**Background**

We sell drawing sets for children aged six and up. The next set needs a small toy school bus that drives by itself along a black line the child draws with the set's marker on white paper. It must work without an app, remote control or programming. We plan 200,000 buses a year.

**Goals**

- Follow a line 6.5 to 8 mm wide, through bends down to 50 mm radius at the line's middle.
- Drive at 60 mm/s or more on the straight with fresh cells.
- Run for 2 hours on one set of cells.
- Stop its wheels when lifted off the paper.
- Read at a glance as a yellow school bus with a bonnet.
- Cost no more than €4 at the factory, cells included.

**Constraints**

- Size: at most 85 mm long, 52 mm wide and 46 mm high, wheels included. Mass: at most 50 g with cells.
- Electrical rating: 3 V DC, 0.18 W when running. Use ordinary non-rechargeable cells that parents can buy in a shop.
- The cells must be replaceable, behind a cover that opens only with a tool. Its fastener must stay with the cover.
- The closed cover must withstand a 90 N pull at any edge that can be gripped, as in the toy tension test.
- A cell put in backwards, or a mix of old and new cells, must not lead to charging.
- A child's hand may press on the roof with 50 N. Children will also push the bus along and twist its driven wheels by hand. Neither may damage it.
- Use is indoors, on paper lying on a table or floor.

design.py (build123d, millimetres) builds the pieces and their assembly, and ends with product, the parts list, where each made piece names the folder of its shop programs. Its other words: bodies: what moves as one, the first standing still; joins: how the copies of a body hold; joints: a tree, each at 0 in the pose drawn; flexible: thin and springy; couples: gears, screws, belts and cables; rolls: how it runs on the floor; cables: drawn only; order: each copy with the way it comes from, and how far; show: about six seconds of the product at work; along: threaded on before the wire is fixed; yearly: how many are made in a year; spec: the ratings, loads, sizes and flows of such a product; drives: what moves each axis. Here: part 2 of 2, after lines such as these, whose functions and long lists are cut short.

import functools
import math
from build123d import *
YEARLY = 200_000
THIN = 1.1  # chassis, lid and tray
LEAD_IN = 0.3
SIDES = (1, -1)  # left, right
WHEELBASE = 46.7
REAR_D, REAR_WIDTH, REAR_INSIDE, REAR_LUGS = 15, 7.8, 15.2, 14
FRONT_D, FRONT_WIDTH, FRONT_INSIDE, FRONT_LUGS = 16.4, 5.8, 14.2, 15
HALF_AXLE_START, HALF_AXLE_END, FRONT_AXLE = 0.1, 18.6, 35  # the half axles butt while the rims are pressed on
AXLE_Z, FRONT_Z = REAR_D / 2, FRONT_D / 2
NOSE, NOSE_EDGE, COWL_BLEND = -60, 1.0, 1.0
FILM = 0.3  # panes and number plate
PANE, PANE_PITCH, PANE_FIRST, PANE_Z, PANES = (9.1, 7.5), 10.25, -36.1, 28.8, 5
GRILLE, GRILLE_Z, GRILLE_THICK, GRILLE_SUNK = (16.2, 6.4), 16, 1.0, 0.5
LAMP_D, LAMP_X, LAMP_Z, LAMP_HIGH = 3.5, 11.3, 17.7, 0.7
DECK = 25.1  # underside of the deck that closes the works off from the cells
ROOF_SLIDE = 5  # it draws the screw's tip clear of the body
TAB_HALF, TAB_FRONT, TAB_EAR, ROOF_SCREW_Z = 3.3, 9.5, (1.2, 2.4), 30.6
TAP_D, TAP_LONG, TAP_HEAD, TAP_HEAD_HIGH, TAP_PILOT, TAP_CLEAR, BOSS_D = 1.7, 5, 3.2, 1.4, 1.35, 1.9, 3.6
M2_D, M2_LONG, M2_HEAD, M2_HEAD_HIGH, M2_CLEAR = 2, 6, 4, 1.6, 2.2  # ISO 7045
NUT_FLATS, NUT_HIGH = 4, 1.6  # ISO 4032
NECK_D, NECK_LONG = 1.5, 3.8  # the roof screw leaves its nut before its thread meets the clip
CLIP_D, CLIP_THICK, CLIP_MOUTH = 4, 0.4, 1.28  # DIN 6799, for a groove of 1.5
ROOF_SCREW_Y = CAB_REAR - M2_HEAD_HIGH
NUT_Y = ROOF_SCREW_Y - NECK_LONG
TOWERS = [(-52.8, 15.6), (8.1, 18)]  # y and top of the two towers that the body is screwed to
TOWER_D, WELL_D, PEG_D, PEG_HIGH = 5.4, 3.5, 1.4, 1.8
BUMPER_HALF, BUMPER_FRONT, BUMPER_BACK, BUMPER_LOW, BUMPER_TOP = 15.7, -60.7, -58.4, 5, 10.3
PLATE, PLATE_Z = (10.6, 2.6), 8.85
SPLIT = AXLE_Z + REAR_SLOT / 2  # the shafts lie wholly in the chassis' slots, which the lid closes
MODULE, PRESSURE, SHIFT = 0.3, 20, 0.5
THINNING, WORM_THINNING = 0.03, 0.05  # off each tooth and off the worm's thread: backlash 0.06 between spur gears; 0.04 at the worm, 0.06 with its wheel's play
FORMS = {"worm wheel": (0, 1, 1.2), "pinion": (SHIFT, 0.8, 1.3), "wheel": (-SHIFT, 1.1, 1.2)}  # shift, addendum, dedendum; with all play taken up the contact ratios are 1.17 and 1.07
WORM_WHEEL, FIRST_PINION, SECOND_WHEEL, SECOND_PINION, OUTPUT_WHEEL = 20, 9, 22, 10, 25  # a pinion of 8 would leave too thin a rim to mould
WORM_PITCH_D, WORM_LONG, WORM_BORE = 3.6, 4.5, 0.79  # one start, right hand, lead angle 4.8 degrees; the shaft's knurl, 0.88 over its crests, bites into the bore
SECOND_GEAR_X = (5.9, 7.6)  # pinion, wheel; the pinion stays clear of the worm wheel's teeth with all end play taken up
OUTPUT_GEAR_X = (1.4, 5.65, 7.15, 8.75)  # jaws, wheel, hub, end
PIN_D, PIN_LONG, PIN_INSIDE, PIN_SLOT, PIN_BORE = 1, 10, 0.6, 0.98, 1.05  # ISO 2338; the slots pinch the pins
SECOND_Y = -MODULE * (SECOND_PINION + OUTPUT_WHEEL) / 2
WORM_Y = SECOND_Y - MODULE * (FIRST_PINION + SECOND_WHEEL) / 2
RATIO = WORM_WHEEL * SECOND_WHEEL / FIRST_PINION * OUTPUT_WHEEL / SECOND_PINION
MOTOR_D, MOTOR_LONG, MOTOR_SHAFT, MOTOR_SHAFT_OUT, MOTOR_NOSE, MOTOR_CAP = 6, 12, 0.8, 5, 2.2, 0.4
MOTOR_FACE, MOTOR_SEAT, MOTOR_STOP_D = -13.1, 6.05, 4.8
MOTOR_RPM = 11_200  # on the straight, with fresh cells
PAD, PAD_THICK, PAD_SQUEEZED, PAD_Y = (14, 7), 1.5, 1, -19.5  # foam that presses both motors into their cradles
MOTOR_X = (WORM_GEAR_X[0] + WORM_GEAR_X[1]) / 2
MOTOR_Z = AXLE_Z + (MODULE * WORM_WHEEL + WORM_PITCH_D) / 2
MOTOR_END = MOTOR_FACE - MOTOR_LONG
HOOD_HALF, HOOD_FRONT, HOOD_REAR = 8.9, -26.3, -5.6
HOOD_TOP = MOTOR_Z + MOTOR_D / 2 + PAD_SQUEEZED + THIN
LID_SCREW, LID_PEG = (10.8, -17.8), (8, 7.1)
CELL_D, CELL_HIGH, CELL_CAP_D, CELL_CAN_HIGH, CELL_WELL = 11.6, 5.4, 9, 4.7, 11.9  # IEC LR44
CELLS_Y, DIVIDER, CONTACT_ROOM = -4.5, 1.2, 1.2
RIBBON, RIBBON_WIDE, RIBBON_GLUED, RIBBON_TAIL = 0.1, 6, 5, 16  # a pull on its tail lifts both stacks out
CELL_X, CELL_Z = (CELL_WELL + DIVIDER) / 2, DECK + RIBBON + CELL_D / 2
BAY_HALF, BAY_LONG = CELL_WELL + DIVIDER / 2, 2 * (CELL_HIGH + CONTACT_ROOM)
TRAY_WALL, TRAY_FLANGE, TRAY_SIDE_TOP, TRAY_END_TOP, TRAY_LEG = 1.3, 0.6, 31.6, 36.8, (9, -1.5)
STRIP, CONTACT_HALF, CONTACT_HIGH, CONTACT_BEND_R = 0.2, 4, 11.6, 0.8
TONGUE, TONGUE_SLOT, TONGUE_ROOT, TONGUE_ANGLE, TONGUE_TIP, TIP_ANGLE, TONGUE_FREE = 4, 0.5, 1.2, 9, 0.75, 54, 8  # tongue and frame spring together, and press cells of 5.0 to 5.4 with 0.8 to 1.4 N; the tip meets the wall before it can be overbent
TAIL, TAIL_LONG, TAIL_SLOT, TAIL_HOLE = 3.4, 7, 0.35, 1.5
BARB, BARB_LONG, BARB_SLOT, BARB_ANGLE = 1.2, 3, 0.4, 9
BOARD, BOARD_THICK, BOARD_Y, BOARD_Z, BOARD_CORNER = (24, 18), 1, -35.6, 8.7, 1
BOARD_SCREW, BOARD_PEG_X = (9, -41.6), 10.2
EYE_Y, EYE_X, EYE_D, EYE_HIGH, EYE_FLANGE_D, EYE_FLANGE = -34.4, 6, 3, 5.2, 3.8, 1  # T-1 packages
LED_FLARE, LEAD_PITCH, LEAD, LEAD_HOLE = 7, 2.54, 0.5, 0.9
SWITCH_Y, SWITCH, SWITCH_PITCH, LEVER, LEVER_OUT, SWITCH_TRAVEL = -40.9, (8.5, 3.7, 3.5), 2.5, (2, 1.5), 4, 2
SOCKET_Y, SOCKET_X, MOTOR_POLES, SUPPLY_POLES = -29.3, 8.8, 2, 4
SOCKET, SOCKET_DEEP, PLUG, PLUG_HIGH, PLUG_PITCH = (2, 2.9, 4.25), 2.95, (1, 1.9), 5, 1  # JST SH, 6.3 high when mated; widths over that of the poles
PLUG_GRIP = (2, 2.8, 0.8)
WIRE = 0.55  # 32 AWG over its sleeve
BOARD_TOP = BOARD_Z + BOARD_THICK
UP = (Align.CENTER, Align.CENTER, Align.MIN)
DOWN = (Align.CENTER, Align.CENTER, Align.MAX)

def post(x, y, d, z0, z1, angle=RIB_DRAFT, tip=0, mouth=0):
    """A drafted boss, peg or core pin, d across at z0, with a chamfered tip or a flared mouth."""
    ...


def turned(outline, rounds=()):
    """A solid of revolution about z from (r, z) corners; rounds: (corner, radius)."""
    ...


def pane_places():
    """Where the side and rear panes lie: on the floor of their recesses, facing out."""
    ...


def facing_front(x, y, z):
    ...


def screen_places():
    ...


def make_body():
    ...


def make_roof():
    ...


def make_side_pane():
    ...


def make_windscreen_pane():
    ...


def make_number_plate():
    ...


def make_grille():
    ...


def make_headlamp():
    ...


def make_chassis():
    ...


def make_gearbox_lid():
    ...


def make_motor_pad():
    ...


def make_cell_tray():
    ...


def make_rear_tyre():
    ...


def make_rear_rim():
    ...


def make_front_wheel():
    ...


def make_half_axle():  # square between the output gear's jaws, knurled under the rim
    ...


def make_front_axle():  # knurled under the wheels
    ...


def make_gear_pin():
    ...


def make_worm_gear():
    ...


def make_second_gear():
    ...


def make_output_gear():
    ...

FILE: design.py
@functools.cache
def make_worm():  # centred on z = 0, where a gap faces +x
    lead, r, slope = math.pi * MODULE, WORM_PITCH_D / 2, math.tan(math.radians(PRESSURE))
    _, addendum, dedendum = FORMS["worm wheel"]
    tip, root = r + addendum * MODULE, r - dedendum * MODULE
    gap = lambda radius: lead / 4 + WORM_THINNING / 2 + (radius - r) * slope
    with BuildPart() as turn:
        with BuildSketch(Plane.XZ):
            Polygon((root, -gap(root)), (tip + 0.05, -gap(tip + 0.05)), (tip + 0.05, gap(tip + 0.05)), (root, gap(root)), align=None)
        sweep(path=Edge.make_helix(lead, lead, r), is_frenet=True)
    with BuildPart() as worm:
        Cylinder(tip, WORM_LONG, rotation=(0, 0, 90))
        for k in range(-3, 3):
            add(Pos(0, 0, k * lead) * turn.part, mode=Mode.SUBTRACT)
        add(post(0, 0, WORM_BORE, -WORM_LONG / 2, WORM_LONG / 2, 0, mouth=LEAD_IN), mode=Mode.SUBTRACT)
    return worm.part


# ---------------------------------------------------------------- contacts and board

def tongue_leg():
    """The straight length of a tongue that brings its knee to the cell."""
    first, outside = math.radians(TONGUE_ANGLE), CONTACT_BEND_R + STRIP
    return (CONTACT_ROOM - STRIP - (CONTACT_BEND_R + outside) * (1 - math.cos(first))) / math.sin(first)


def tongue_flat():
    """Distances from the contact's top edge, in the flat: the middles of a tongue's two bends, and its end."""
    first, second = (math.radians(a) * (CONTACT_BEND_R + STRIP / 2) for a in (TONGUE_ANGLE, TIP_ANGLE))
    knee = TONGUE_ROOT + first + tongue_leg()
    return TONGUE_ROOT + first / 2, knee + second / 2, knee + second + TONGUE_TIP


def contact_outline():
    """The corners of the frame and its tail, with their radii; x runs down from the top edge."""
    half = [(0, CONTACT_HALF, 0.8), (CONTACT_HIGH, CONTACT_HALF, 0.8), (CONTACT_HIGH, TAIL / 2, 0.1), (CONTACT_HIGH + TAIL_LONG, TAIL / 2, 1)]
    return half + [(x, -y, r) for x, y, r in reversed(half)]


TAIL_EYE = CONTACT_HIGH + TAIL_LONG - 1.4
BARB_BEND = math.radians(BARB_ANGLE) * (CONTACT_BEND_R + STRIP / 2)
BARB_ROOT = CONTACT_HIGH + THIN + 0.1 + BARB_LONG * math.cos(math.radians(BARB_ANGLE)) + BARB_BEND


def bent_strip(root, way, *moves):
    """The section of a finger that starts flat at x = root; moves: (angle of a bend, straight length after it)."""
    with BuildSketch(Plane.XZ) as section:
        with BuildLine():
            ends = []
            for z in (0, STRIP):
                at, heading = Vector(root, z), Vector(way, 0)
                for angle, straight in moves:
                    outside = (angle > 0) == (z == 0)
                    bend = JernArc(at, heading, CONTACT_BEND_R + STRIP * outside, way * angle)
                    heading = bend % 1
                    at = Line(bend @ 1, bend @ 1 + heading * straight) @ 1
                ends.append(at)
            Line((root, 0), (root, STRIP))
            Line(*ends)
        make_face()
    return section.sketch


@functools.cache
def make_contact():  # one at each end of each stack, so that no metal joins the two stacks
    window, corners = tongue_flat()[2] + TONGUE_SLOT - TONGUE_ROOT, contact_outline()
    with BuildPart() as contact:
        with BuildSketch() as frame:
            with BuildLine():
                Polyline(*((x, y) for x, y, _ in corners), close=True)
            make_face()
            for x, y, r in corners:
                fillet(frame.vertices().sort_by_distance((x, y))[0], r)
            with Locations((TONGUE_ROOT, 0)):
                Rectangle(window, TONGUE + 2 * TONGUE_SLOT, align=(Align.MIN, Align.CENTER), mode=Mode.SUBTRACT)
            with Locations((BARB_ROOT, 0)):
                Rectangle(BARB_BEND + BARB_LONG + BARB_SLOT, BARB + 2 * BARB_SLOT, align=(Align.MAX, Align.CENTER), mode=Mode.SUBTRACT)
            with Locations((TAIL_EYE, 0)):
                Circle(TAIL_HOLE / 2, mode=Mode.SUBTRACT)
        extrude(amount=STRIP)
        extrude(bent_strip(TONGUE_ROOT, 1, (TONGUE_ANGLE, tongue_leg()), (-TIP_ANGLE, TONGUE_TIP)), TONGUE / 2, both=True)
        # The barb springs out under the tray's floor
        extrude(bent_strip(BARB_ROOT, -1, (-BARB_ANGLE, BARB_LONG)), BARB / 2, both=True)
    return contact.part


def board_holes():
    """(x, y, d) in the board's own frame."""
    eye, switch = EYE_Y - BOARD_Y, SWITCH_Y - BOARD_Y
    leads = [(x + s * LEAD_PITCH / 2, eye, LEAD_HOLE) for x in (0, EYE_X, -EYE_X) for s in SIDES] + [(k * SWITCH_PITCH, switch, LEAD_HOLE) for k in (-1, 0, 1)]
    return leads + [(s * BOARD_PEG_X, eye, PEG_D + 0.1) for s in SIDES] + [(BOARD_SCREW[0], BOARD_SCREW[1] - BOARD_Y, TAP_CLEAR)]


def make_board():
    with BuildPart() as board:
        with BuildSketch():
            RectangleRounded(*BOARD, BOARD_CORNER)
            for x, y, d in board_holes():
                with Locations((x, y)):
                    Circle(d / 2, mode=Mode.SUBTRACT)
        extrude(amount=BOARD_THICK)
    return board.part


# ---------------------------------------------------------------- bought parts

def make_motor_can():
    r = MOTOR_D / 2
    with BuildPart() as can:
        add(turned([(0, 0.5), (MOTOR_NOSE / 2, 0.5), (MOTOR_NOSE / 2, 0), (r, 0), (r, -MOTOR_LONG), (r - 0.5, -MOTOR_LONG), (r - 0.5, MOTOR_CAP - MOTOR_LONG), (0, MOTOR_CAP - MOTOR_LONG)], [((r, 0), 0.3)]))
        add(post(0, 0, MOTOR_SHAFT + 0.06, 0.5, 2 - MOTOR_LONG, 0), mode=Mode.SUBTRACT)
    return can.part


def make_motor_shaft():
    return post(0, 0, MOTOR_SHAFT, 2.1 - MOTOR_LONG, MOTOR_SHAFT_OUT, 0, tip=0.1)


def make_cell():  # the can, z = 0, is plus
    r, cap = CELL_D / 2, CELL_CAP_D / 2
    return turned([(0, 0), (r, 0), (r, CELL_CAN_HIGH), (cap, CELL_CAN_HIGH), (cap, CELL_HIGH), (0, CELL_HIGH)], [((r, 0), 0.4), ((r, CELL_CAN_HIGH), 0.8), ((cap, CELL_HIGH), 0.5)])


def t1_package(nose):
    r = EYE_D / 2
    with BuildPart() as eye:
        add(turned([(0, 0), (EYE_FLANGE_D / 2, 0), (EYE_FLANGE_D / 2, EYE_FLANGE), (r, EYE_FLANGE), (r, EYE_HIGH), (0, EYE_HIGH)], [((r, EYE_HIGH), nose)]))
        with GridLocations(LEAD_PITCH, 0, 2, 1):
            Box(LEAD, LEAD, BOARD_THICK + 1, align=DOWN)
    return eye.part


def make_infrared_led():  # flat-topped, so that it lights the paper under both detectors
    return t1_package(0.2)


def make_phototransistor():
    return t1_package(EYE_D / 2 - 0.1)


def make_switch_body():
    long, wide, high = SWITCH
    with BuildPart() as switch:
        Box(long - 0.4, wide - 0.4, high, align=UP)
        with Locations((0, 0, high)):
            Box(long, wide, high - 0.8, align=DOWN)
            Box(LEVER[0] + SWITCH_TRAVEL + 0.1, LEVER[1] + 0.2, 1, align=DOWN, mode=Mode.SUBTRACT)
        with GridLocations(SWITCH_PITCH, 0, 3, 1):
            Box(0.6, 0.4, BOARD_THICK + 1.2, align=DOWN)
    return switch.part


def make_switch_lever():  # at "off"
    with BuildPart() as lever:
        with Locations((-SWITCH_TRAVEL / 2, 0, SWITCH[2] - 0.95)):
            Box(*LEVER, LEVER_OUT + 0.95, align=UP)
    return lever.part


def plug_form(poles, gap=0):
    """The plug's body with the rib that keys it."""
    with BuildPart() as form:
        with Locations((0, 0, SOCKET[2] - SOCKET_DEEP)):
            Box(poles * PLUG_PITCH + PLUG[0] + 2 * gap, PLUG[1] + 2 * gap, PLUG_HIGH, align=UP)
            with Locations((0, PLUG[1] / 2)):
                Box(0.8 + 2 * gap, 0.5, PLUG_HIGH, align=UP)
    return form.part


def make_socket(poles=MOTOR_POLES):
    with BuildPart() as socket:
        Box(poles * PLUG_PITCH + SOCKET[0], *SOCKET[1:], align=UP)
        add(plug_form(poles, -0.015), mode=Mode.SUBTRACT)
    return socket.part


def make_plug(poles=MOTOR_POLES):
    with BuildPart() as plug:
        add(plug_form(poles))
        with Locations((0, 0, SOCKET[2] - SOCKET_DEEP + PLUG_HIGH)):
            Box(poles * PLUG_PITCH + PLUG_GRIP[0], *PLUG_GRIP[1:], align=DOWN)
    return plug.part


def make_supply_socket():
    return make_socket(SUPPLY_POLES)


def make_supply_plug():
    return make_plug(SUPPLY_POLES)


def make_pull_ribbon():  # glued to the tray's right side; it runs under both stacks, and its tail lies back over them
    r, wall = CELL_D / 2, BAY_HALF + TRAY_WALL
    with BuildPart() as ribbon:
        with BuildSketch(Plane.XZ):
            with BuildLine():
                ends = []
                for t in (0, RIBBON):  # the face toward the cells, and the other
                    outer, bowl = wall + RIBBON - t, r + t
                    start = at = Vector(-outer, TRAY_SIDE_TOP - RIBBON_GLUED)
                    for x in (-CELL_X, CELL_X):
                        top = Line(at, (at.X, TRAY_SIDE_TOP)) @ 1
                        over = TangentArc(top, (x - bowl, TRAY_SIDE_TOP), tangent=(0, 1)) @ 1
                        down = Line(over, (x - bowl, CELL_Z)) @ 1
                        at = JernArc(down, (0, -1), bowl, 180 if x < 0 else 270) @ 1
                    ends.append((start, Line(at, at - (RIBBON_TAIL, 0)) @ 1))
                for a, b in zip(*ends):
                    Line(a, b)
            make_face()
        extrude(amount=RIBBON_WIDE / 2, both=True)
    return ribbon.part


def pan_screw(d, long, head, high, point):
    with BuildPart() as screw:
        add(turned([(0, -long), (point[0], -long), (d / 2, point[1] - long), (d / 2, 0), (head / 2, 0), (head / 2, high), (0, high)], [((head / 2, high), high / 2)]))
        with BuildSketch(Plane.XY.offset(high)):
            for turn in (0, 90):
                Rectangle(head * 0.55, head * 0.13, rotation=turn)
        extrude(amount=-high * 0.55, mode=Mode.SUBTRACT)
    return screw.part


def make_tapping_screw():
    return pan_screw(TAP_D, TAP_LONG, TAP_HEAD, TAP_HEAD_HIGH, (0.15, 1.35))


def make_roof_screw():
    with BuildPart() as screw:
        add(pan_screw(M2_D, M2_LONG, M2_HEAD, M2_HEAD_HIGH, (0.75, 0.25)))
        with BuildSketch():
            Circle(M2_D)
            Circle(NECK_D / 2, mode=Mode.SUBTRACT)
        extrude(amount=-NECK_LONG, mode=Mode.SUBTRACT)
    return screw.part


def make_screw_clip():
    with BuildPart() as clip:
        with BuildSketch():
            Circle(CLIP_D / 2)
            Circle(NECK_D / 2, mode=Mode.SUBTRACT)
            Rectangle(CLIP_D, CLIP_MOUTH, align=(Align.MIN, Align.CENTER), mode=Mode.SUBTRACT)
        extrude(amount=CLIP_THICK)
    return clip.part


def make_nut():
    with BuildPart() as nut:
        with BuildSketch():
            RegularPolygon(NUT_FLATS / 2, 6, major_radius=False, rotation=90)
            Circle(M2_D / 2, mode=Mode.SUBTRACT)
        extrude(amount=NUT_HIGH)
    return nut.part


# ---------------------------------------------------------------- places

def outward(side, x, y, z):
    """A piece's z runs outward along a shaft."""
    return Location((side * x, y, z), (0, side * 90, 0))


def rearward(x, y, z):
    """A piece's z runs toward the back of the bus, and its x down."""
    return Plane((x, y, z), x_dir=(0, 0, -1), z_dir=(0, 1, 0)).location


def hanging(x, y, z):
    return Location((x, y, z), (180, 0, 0))


def contact_place(side, way):
    """On the front (1) or the rear (-1) wall of the tray, facing a stack."""
    return Plane((side * CELL_X, CELLS_Y - way * BAY_LONG / 2, DECK + CONTACT_HIGH), x_dir=(0, 0, -1), z_dir=(0, way, 0)).location


if __name__ == "__main__":
    side_pane, tapping = make_side_pane(), make_tapping_screw()
    assembly = Compound(children=[
        Pos() * make_chassis(),  # Chassis-1
        Pos() * make_body(),  # Body-1
        Pos() * make_roof(),  # Roof-1
        *[place * side_pane for place in pane_places()],  # Side pane
        *[place * make_windscreen_pane() for place in screen_places()],  # Windscreen pane
        facing_front(0, NOSE + GRILLE_SUNK, GRILLE_Z) * make_grille(),  # Grille-1
        *[facing_front(s * LAMP_X, NOSE, LAMP_Z) * make_headlamp() for s in SIDES],  # Headlamp
        facing_front(0, BUMPER_FRONT + FILM, PLATE_Z) * make_number_plate(),  # Number plate-1
        Pos() * make_gearbox_lid(),  # Gearbox lid-1
        hanging(0, PAD_Y, HOOD_TOP - THIN) * make_motor_pad(),  # Motor pad-1
        *[rearward(s * MOTOR_X, MOTOR_FACE, MOTOR_Z) * make_motor_can() for s in SIDES],  # Motor can
        *[rearward(s * MOTOR_X, MOTOR_FACE, MOTOR_Z) * make_motor_shaft() for s in SIDES],  # Motor shaft
        *[rearward(s * MOTOR_X, WORM_Y, MOTOR_Z) * make_worm() for s in SIDES],  # Worm
        *[outward(s, 0, WORM_Y, AXLE_Z) * make_worm_gear() for s in SIDES],  # Worm gear
        *[outward(s, 0, SECOND_Y, AXLE_Z) * make_second_gear() for s in SIDES],  # Second gear
        *[outward(s, 0, 0, AXLE_Z) * make_output_gear() for s in SIDES],  # Output gear
        *[outward(s, PIN_INSIDE, y, AXLE_Z) * make_gear_pin() for y in (WORM_Y, SECOND_Y) for s in SIDES],  # Gear pin
        *[outward(s, 0, 0, AXLE_Z) * make_half_axle() for s in SIDES],  # Half axle
        *[outward(s, REAR_INSIDE, 0, AXLE_Z) * make_rear_rim() for s in SIDES],  # Rear rim
        *[outward(s, REAR_INSIDE, 0, AXLE_Z) * make_rear_tyre() for s in SIDES],  # Rear tyre
        outward(1, -FRONT_AXLE / 2, -WHEELBASE, FRONT_Z) * make_front_axle(),  # Front axle-1
        *[outward(s, FRONT_INSIDE, -WHEELBASE, FRONT_Z) * make_front_wheel() for s in SIDES],  # Front wheel
        Pos(0, BOARD_Y, BOARD_Z) * make_board(),  # Board-1
        hanging(0, EYE_Y, BOARD_Z) * make_infrared_led(),  # Infrared LED-1
        *[hanging(s * EYE_X, EYE_Y, BOARD_Z) * make_phototransistor() for s in SIDES],  # Phototransistor
        hanging(0, SWITCH_Y, BOARD_Z) * make_switch_body(),  # Switch body-1
        hanging(0, SWITCH_Y, BOARD_Z) * make_switch_lever(),  # Switch lever-1
        *[Pos(s * SOCKET_X, SOCKET_Y, BOARD_TOP) * make_socket() for s in SIDES],  # Socket
        *[Pos(s * SOCKET_X, SOCKET_Y, BOARD_TOP) * make_plug() for s in SIDES],  # Plug
        Pos(0, SOCKET_Y, BOARD_TOP) * make_supply_socket(),  # Supply socket-1
        Pos(0, SOCKET_Y, BOARD_TOP) * make_supply_plug(),  # Supply plug-1
        Pos() * make_cell_tray(),  # Cell tray-1
        *[contact_place(s, way) * make_contact() for s in SIDES for way in (1, -1)],  # Contact
        Pos(0, CELLS_Y - (CELL_HIGH - CELL_CAN_HIGH) / 2, 0) * make_pull_ribbon(),  # Pull ribbon-1
        *[rearward(s * CELL_X, y, CELL_Z) * make_cell() for s in SIDES for y in (CELLS_Y - CELL_HIGH, CELLS_Y)],  # Cell
        *[Pos(s * LID_SCREW[0], LID_SCREW[1], SPLIT + THIN) * tapping for s in SIDES],  # Tapping screw
        Pos(*BOARD_SCREW, BOARD_TOP) * tapping,  # Tapping screw-3
        *[hanging(0, y, top - THIN) * tapping for y, top in TOWERS],  # Tapping screw
        rearward(0, ROOF_SCREW_Y, ROOF_SCREW_Z) * make_roof_screw(),  # Roof screw-1
        rearward(0, TAB_FRONT - CLIP_THICK, ROOF_SCREW_Z) * Rot(0, 0, 180) * make_screw_clip(),  # Screw clip-1
        facing_front(0, NUT_Y, ROOF_SCREW_Z) * make_nut(),  # Nut-1
    ])


def copies(name, count):
    return [f"{name}-{k + 1}" for k in range(count)]


def made(name, material, finish, **more):
    return {name: {"folder": name.lower().replace(" ", "_"), "material": material, "finish": finish, **more}}


def wire(finish, *points):
    return {"d": WIRE, "finish": finish, "through": [["frame", list(at), list(way)] for at, way in points]}


YELLOW, BLACK, NATURAL = "#ffc814 plastic", "#1a1a1a plastic", "#f2f0e6 plastic"
MOTOR = "coreless motor 6 x 12, shaft 0.8 x 5 with knurled end, 3 V, 14000 rpm, 25 mA, anticlockwise seen from the shaft with plus on its white lead"
SLIDE_SWITCH = "slide switch SS12D00G4 with clipped pins, 0.5 A"
NAMED_SIDES = (("left", 1, 1), ("right", -1, 2))  # name, side, number of its copies
PLUG_TOP = BOARD_TOP + SOCKET[2] - SOCKET_DEEP + PLUG_HIGH
FORWARD, BACK, RISING, FALLING = (0, -1, 0), (0, 1, 0), (0, 0, 1), (0, 0, -1)


def motor_lead(side, pole, finish):
    """Out through the lid's guide, up, and over into the plug; on both motors plus (pole 1) is on the plug's pin 2."""
    start, end = side * MOTOR_X - pole * PLUG_PITCH / 2, side * SOCKET_X + pole * PLUG_PITCH / 2
    turn = PLUG_TOP + 1.5
    return wire(finish, ((start, MOTOR_END + MOTOR_CAP, MOTOR_Z), FORWARD), ((start, HOOD_FRONT, MOTOR_Z), FORWARD), ((start, SOCKET_Y, turn), RISING),
                (((start + end) / 2, SOCKET_Y, turn + abs(end - start) / 2 + 0.6), (side, 0, 0)), ((end, SOCKET_Y, turn), FALLING), ((end, SOCKET_Y, PLUG_TOP), FALLING))


def supply_lead(side, way, finish):
    """From a contact's tail, forward between tray and lid, and down into the middle plug: plus (way 1) on its outer poles, minus on its inner ones."""
    x, y, z = side * (1 + way / 2) * PLUG_PITCH, CELLS_Y - way * BAY_LONG / 2 + min(way, 0) * STRIP, DECK + CONTACT_HIGH - TAIL_EYE
    between_front_tails = [((x, CELLS_Y - BAY_LONG / 2, z), FORWARD)] if way < 0 else []
    return wire(finish, ((side * CELL_X, y, z), FORWARD), *between_front_tails, ((x, SOCKET_Y + 3, z), FORWARD), ((x, SOCKET_Y, z - 3), FALLING), ((x, SOCKET_Y, PLUG_TOP), FALLING))


def drive_steps(name, side, n):
    """The sub-assemblies of one side, each built aside."""
    out, inward = [side, 0, 0], [-side, 0, 0]
    return [
        {"group": f"{name} motor", "steps": [{"put": [f"Motor can-{n}", f"Motor shaft-{n}"]}, {"put": [f"Worm-{n}"], "from": BACK, "travel": 8}]},
        {"group": f"{name} worm gear", "steps": [{"put": [f"Gear pin-{n}"]}, {"put": [f"Worm gear-{n}"], "from": out, "travel": 12}]},
        {"group": f"{name} second gear", "steps": [{"put": [f"Gear pin-{n + 2}"]}, {"put": [f"Second gear-{n}"], "from": out, "travel": 12}]},
        {"group": f"{name} axle", "steps": [{"put": [f"Half axle-{n}"]}, {"put": [f"Output gear-{n}"], "from": inward, "travel": 10}]},
        {"group": f"{name} wheel", "steps": [{"put": [f"Rear rim-{n}"]}, {"put": [f"Rear tyre-{n}"], "from": out, "travel": 12}]},
    ]


def from_above(*names, travel=30):
    return {"put": list(names), "from": RISING, "travel": travel}


product = {
    "name": "Line-following toy school bus",
    "yearly": YEARLY,
    "pieces": {
        **made("Chassis", "ABS", BLACK), **made("Body", "ABS", YELLOW), **made("Roof", "ABS", YELLOW),
        **made("Side pane", "PVC", "#3c3c40 plastic"), **made("Windscreen pane", "PVC", "#1e1a18 plastic"), **made("Number plate", "PVC", "#cfd0d8 plastic"),
        **made("Grille", "ABS", "#b9b2b0 plastic"), **made("Headlamp", "ABS", "#f8dfd8 plastic"),
        **made("Gearbox lid", "ABS", BLACK), **made("Motor pad", "foam", "dark grey foam"), **made("Cell tray", "ABS", BLACK),
        **made("Worm", "acetal (POM)", NATURAL), **made("Worm gear", "acetal (POM)", NATURAL), **made("Second gear", "acetal (POM)", NATURAL), **made("Output gear", "acetal (POM)", NATURAL),
        **made("Half axle", "cold-heading steel 23MnB4, hardened", "nickel"), **made("Front axle", "cold-heading steel 23MnB4, hardened", "nickel"),
        **made("Rear rim", "ABS", BLACK), **made("Rear tyre", "TPE", "black rubber"), **made("Front wheel", "ABS", BLACK),
        **made("Contact", "spring steel", "nickel", flexible=True), **made("Board", "FR4", "green"),
        "Motor can": {"bought": MOTOR, "material": "steel, nickel plated", "finish": "nickel", "grams": 1.33},
        "Motor shaft": {"bought": MOTOR, "material": "stainless steel", "finish": "steel", "grams": 0.07},
        "Gear pin": {"bought": f"ISO2338 {PIN_D}x{PIN_LONG}"},
        "Infrared LED": {"bought": "infrared LED 3 mm, flat top, 120 degree beam, 940 nm, 1.2 V 20 mA", "material": "epoxy", "finish": "clear", "grams": 0.08},
        "Phototransistor": {"bought": "phototransistor SFH309FA-5, 3 mm, with daylight filter", "material": "epoxy", "finish": "#20203a plastic", "grams": 0.08},
        "Switch body": {"bought": SLIDE_SWITCH, "material": "zinc steel", "finish": "zinc steel", "grams": 0.24},
        "Switch lever": {"bought": SLIDE_SWITCH, "material": "pom", "finish": "black plastic", "grams": 0.04},
        "Socket": {"bought": "JST SH socket BM02B-SRSS-TB, 2 poles, 1 A", "material": "PA6", "finish": "#efe6cf plastic", "grams": 0.06},
        "Plug": {"bought": "JST SH plug SHR-02V-S-B, 2 poles, 1 A", "material": "PA6", "finish": "white plastic", "grams": 0.04},
        "Supply socket": {"bought": "JST SH socket BM04B-SRSS-TB, 4 poles, 1 A", "material": "PA6", "finish": "#efe6cf plastic", "grams": 0.09},
        "Supply plug": {"bought": "JST SH plug SHR-04V-S-B, 4 poles, 1 A", "material": "PA6", "finish": "white plastic", "grams": 0.06},
        "Pull ribbon": {"bought": f"polyester ribbon {RIBBON_WIDE} x {RIBBON}, hot-cut to length", "material": "fabric", "finish": "red fabric", "flexible": True, "grams": 0.05},
        "Cell": {"bought": "alkaline button cell LR44, 1.5 V, 120 mAh", "material": "steel, nickel plated", "finish": "nickel", "grams": 2},
        "Tapping screw": {"bought": f"TAPPING {TAP_D}x{TAP_LONG}"},
        "Roof screw": {"bought": f"captive screw M{M2_D} x {M2_LONG}, cross-recessed pan head, neck {NECK_D} x {NECK_LONG}", "material": "steel", "finish": "zinc steel", "grams": 0.24,
                       "threads": [{"male": True, "d": M2_D, "pitch": 0.4, "from": [0, 0, -NECK_LONG], "to": [0, 0, -M2_LONG]}]},
        "Screw clip": {"bought": f"DIN6799 {NECK_D}"},
        "Nut": {"bought": f"ISO4032 M{M2_D}"},
    },
    "bodies": {
        "frame": ["Chassis-1"],
        **{f"{name} {body}": [f"{piece}-{n}" for piece in pieces] for name, _, n in NAMED_SIDES for body, pieces in (
            ("wheel", ("Half axle", "Output gear", "Rear rim", "Rear tyre")), ("second gear", ("Second gear",)), ("worm gear", ("Worm gear",)), ("rotor", ("Motor shaft", "Worm")))},
        "front wheels": ["Front axle-1", *copies("Front wheel", 2)],
        "switch": ["Switch lever-1"],
    },
    "joins": [
        # Panes, plate and pad are self-adhesive; grille and headlamps are cemented, and a drop of glue keeps the nut in its pocket.
        *[[piece, "Body-1", "glue"] for piece in copies("Side pane", 2 * PANES + 2) + copies("Windscreen pane", 2) + copies("Headlamp", 2) + ["Grille-1", "Nut-1"]],
        ["Number plate-1", "Chassis-1", "glue"],
        ["Motor pad-1", "Gearbox lid-1", "glue"],
        ["Pull ribbon-1", "Cell tray-1", "glue"],
        # The clip rides on the neck of the roof's screw, which so stays with the roof.
        ["Screw clip-1", "Roof screw-1", "snap"],
        *[[f"{a}-{n}", f"{b}-{n}", "press"] for n in (1, 2) for a, b in (("Worm", "Motor shaft"), ("Rear rim", "Half axle"), ("Rear tyre", "Rear rim"))],
        *[[wheel, "Front axle-1", "press"] for wheel in copies("Front wheel", 2)],
        *[[part, "Board-1", "solder"] for part in ["Infrared LED-1", "Switch body-1", "Supply socket-1"] + copies("Phototransistor", 2) + copies("Socket", 2)],
        # The plugs hold by their friction locks and pull out by hand
        *[[f"Plug-{n}", f"Socket-{n}", "press"] for n in (1, 2)],
        ["Supply plug-1", "Supply socket-1", "press"],
        *[[contact, "Cell tray-1", "snap"] for contact in copies("Contact", 4)],
    ],
    "joints": [
        *[{"name": f"{name} {body}", "type": "hinge", "on": "frame", "moves": f"{name} {body}", "at": at, "axis": axis} for name, side, _ in NAMED_SIDES for body, at, axis in (
            ("wheel", [side * OUTPUT_GEAR_X[1], 0, AXLE_Z], [1, 0, 0]), ("second gear", [side * SECOND_GEAR_X[1], SECOND_Y, AXLE_Z], [1, 0, 0]),
            ("worm gear", [side * MOTOR_X, WORM_Y, AXLE_Z], [1, 0, 0]), ("rotor", [side * MOTOR_X, MOTOR_FACE, MOTOR_Z], [0, 1, 0]))],
        {"name": "front wheels", "type": "hinge", "on": "frame", "moves": "front wheels", "at": [0, -WHEELBASE, FRONT_Z], "axis": [1, 0, 0]},
        {"name": "switch", "type": "slide", "on": "frame", "moves": "switch", "at": [0, SWITCH_Y, BOARD_Z - SWITCH[2]], "axis": [1, 0, 0], "range": [0, SWITCH_TRAVEL]},
    ],
    # Power runs from rotor to wheel, and the worm locks against the other way; the ratios are listed from the wheel back
    "couples": [
        {"follows": f"{name} {follower}", "drive": f"{name} {driver}", "ratio": ratio, "between": [f"{a}-{n}", f"{b}-{n}"]} for name, _, n in NAMED_SIDES for follower, driver, ratio, a, b in (
            ("second gear", "wheel", -OUTPUT_WHEEL / SECOND_PINION, "Second gear", "Output gear"),
            ("worm gear", "second gear", -SECOND_WHEEL / FIRST_PINION, "Worm gear", "Second gear"),
            ("rotor", "worm gear", WORM_WHEEL, "Worm", "Worm gear"))
    ],
    # Each motor gives 0.03 mN m at 25 mA and 0.09 at what the cells can give; the train passes 28%. At 550 degrees a second the bus makes 72 mm/s.
    "drives": [{"joint": f"{name} wheel", "by": [f"Motor can-{n}", f"Motor shaft-{n}"], "rated": 0.001, "peak": 0.003, "speed": round(MOTOR_RPM * 6 / RATIO)} for name, _, n in NAMED_SIDES],
    "rolls": {"along": FORWARD, "wheels": [["left wheel", "Rear tyre-1"], ["right wheel", "Rear tyre-2"], ["front wheels", "Front wheel-1"]]},
    # Supply: one rail of 3 V, 60 mA, from two stacks of two LR44. Each stack has its own contacts and leads to J1: plus in front (red), minus behind (black).
    # Protection: each stack feeds the rail through a diode of its own (D4, D5), so a reversed, mixed or spent stack passes no current and is never charged.
    # Stop: behind the diodes stand the slide switch SW1, which stops everything, and the resettable fuse F1 (200 mA).
    # Sensors. The comparator U1 weighs each against the LED's current.
    # Left motor: 25 mA, 100 mA stalled at most, switched by the MOSFET Q3 (4 A) from Q1, on J2. Right motor: the same by Q4 from Q2, on J3. Plugs and leads bear 1 A.
    # Both motors are of the anticlockwise kind, with plus on the white lead: so the right-hand worms drive the bus forward.
    # There are no brakes, encoders or fans.
    "cables": [*[supply_lead(side, way, finish) for side in SIDES for way, finish in ((1, "red plastic"), (-1, "black plastic"))],
               *[motor_lead(side, pole, finish) for side in SIDES for pole, finish in ((1, "white plastic"), (-1, "black plastic"))]],

    # Each shaft rests in its two slots by itself. The rear wheels go on after the lid, pressed from both sides at once.
    "order": [
        {"put": ["Chassis-1"]},
        {"put": ["Number plate-1"], "from": FORWARD, "travel": 5},
        *[step for side in NAMED_SIDES for step in drive_steps(*side)],
        *[from_above(f"@{name} {group}") for group in ("axle", "second gear", "worm gear", "motor") for name, *_ in NAMED_SIDES],
        {"group": "lid", "steps": [{"put": ["Gearbox lid-1"]}, {"put": ["Motor pad-1"], "from": FALLING, "travel": 12}]},
        from_above("@lid"),
        from_above("Tapping screw-1", "Tapping screw-2"),
        *[{"put": [f"@{name} wheel"], "from": [side, 0, 0], "travel": 10} for name, side, _ in NAMED_SIDES],
        {"group": "front wheels", "steps": [{"put": ["Front axle-1"]}, *[{"put": [f"Front wheel-{n}"], "from": [side, 0, 0], "travel": 10} for _, side, n in NAMED_SIDES]]},
        from_above("@front wheels"),
        {"group": "board", "steps": [{"put": ["Board-1"]}, from_above("Supply socket-1", *copies("Socket", 2), travel=5),
                                     {"put": ["Infrared LED-1", *copies("Phototransistor", 2)], "from": FALLING, "travel": 8},
                                     {"put": ["Switch body-1", "Switch lever-1"], "from": FALLING, "travel": 8}]},
        from_above("@board"),
        from_above("Tapping screw-3"),
        {"group": "tray", "steps": [{"put": ["Cell tray-1"]}, from_above(*copies("Contact", 4), travel=18), from_above("Pull ribbon-1", travel=14)]},
        from_above("@tray"),
        from_above("Supply plug-1", *copies("Plug", 2)),
        {"group": "body", "steps": [
            {"put": ["Body-1"]},
            {"put": copies("Side pane", PANES), "from": [1, 0, 0], "travel": 6},
            {"put": copies("Side pane", 2 * PANES)[PANES:], "from": [-1, 0, 0], "travel": 6},
            {"put": copies("Side pane", 2 * PANES + 2)[-2:], "from": BACK, "travel": 6},
            {"put": [*copies("Windscreen pane", 2), "Grille-1", *copies("Headlamp", 2)], "from": FORWARD, "travel": 20},
            from_above("Nut-1", travel=14)]},
        from_above("@body", travel=40),
        {"put": ["Tapping screw-4", "Tapping screw-5"], "from": FALLING, "travel": 25},
        from_above("Cell-2", "Cell-4", travel=20),
        from_above("Cell-1", "Cell-3", travel=20),
        {"group": "roof", "steps": [{"put": ["Roof-1"]}, {"put": ["Roof screw-1"], "from": BACK, "travel": 12}, {"put": ["Screw clip-1"], "from": FALLING, "travel": 8}]},
        {"put": ["@roof"], "path": [[0, ROOF_SLIDE, 0], [0, 0, 20]]},
    ],
    "show": [
        {"move": {"switch": SWITCH_TRAVEL}, "seconds": 0.5},
        {"move": {"roll": 360}, "seconds": 5, "steady": True},
        {"move": {"switch": 0}, "seconds": 0.4},
    ],
    "spec": {"size": [73, 46, 41], "grams": 40, "volts": 3, "watts": 0.18, "run_hours": 2, "loads": [{"on": "Roof-1", "newtons": 50, "way": FALLING}]},
}
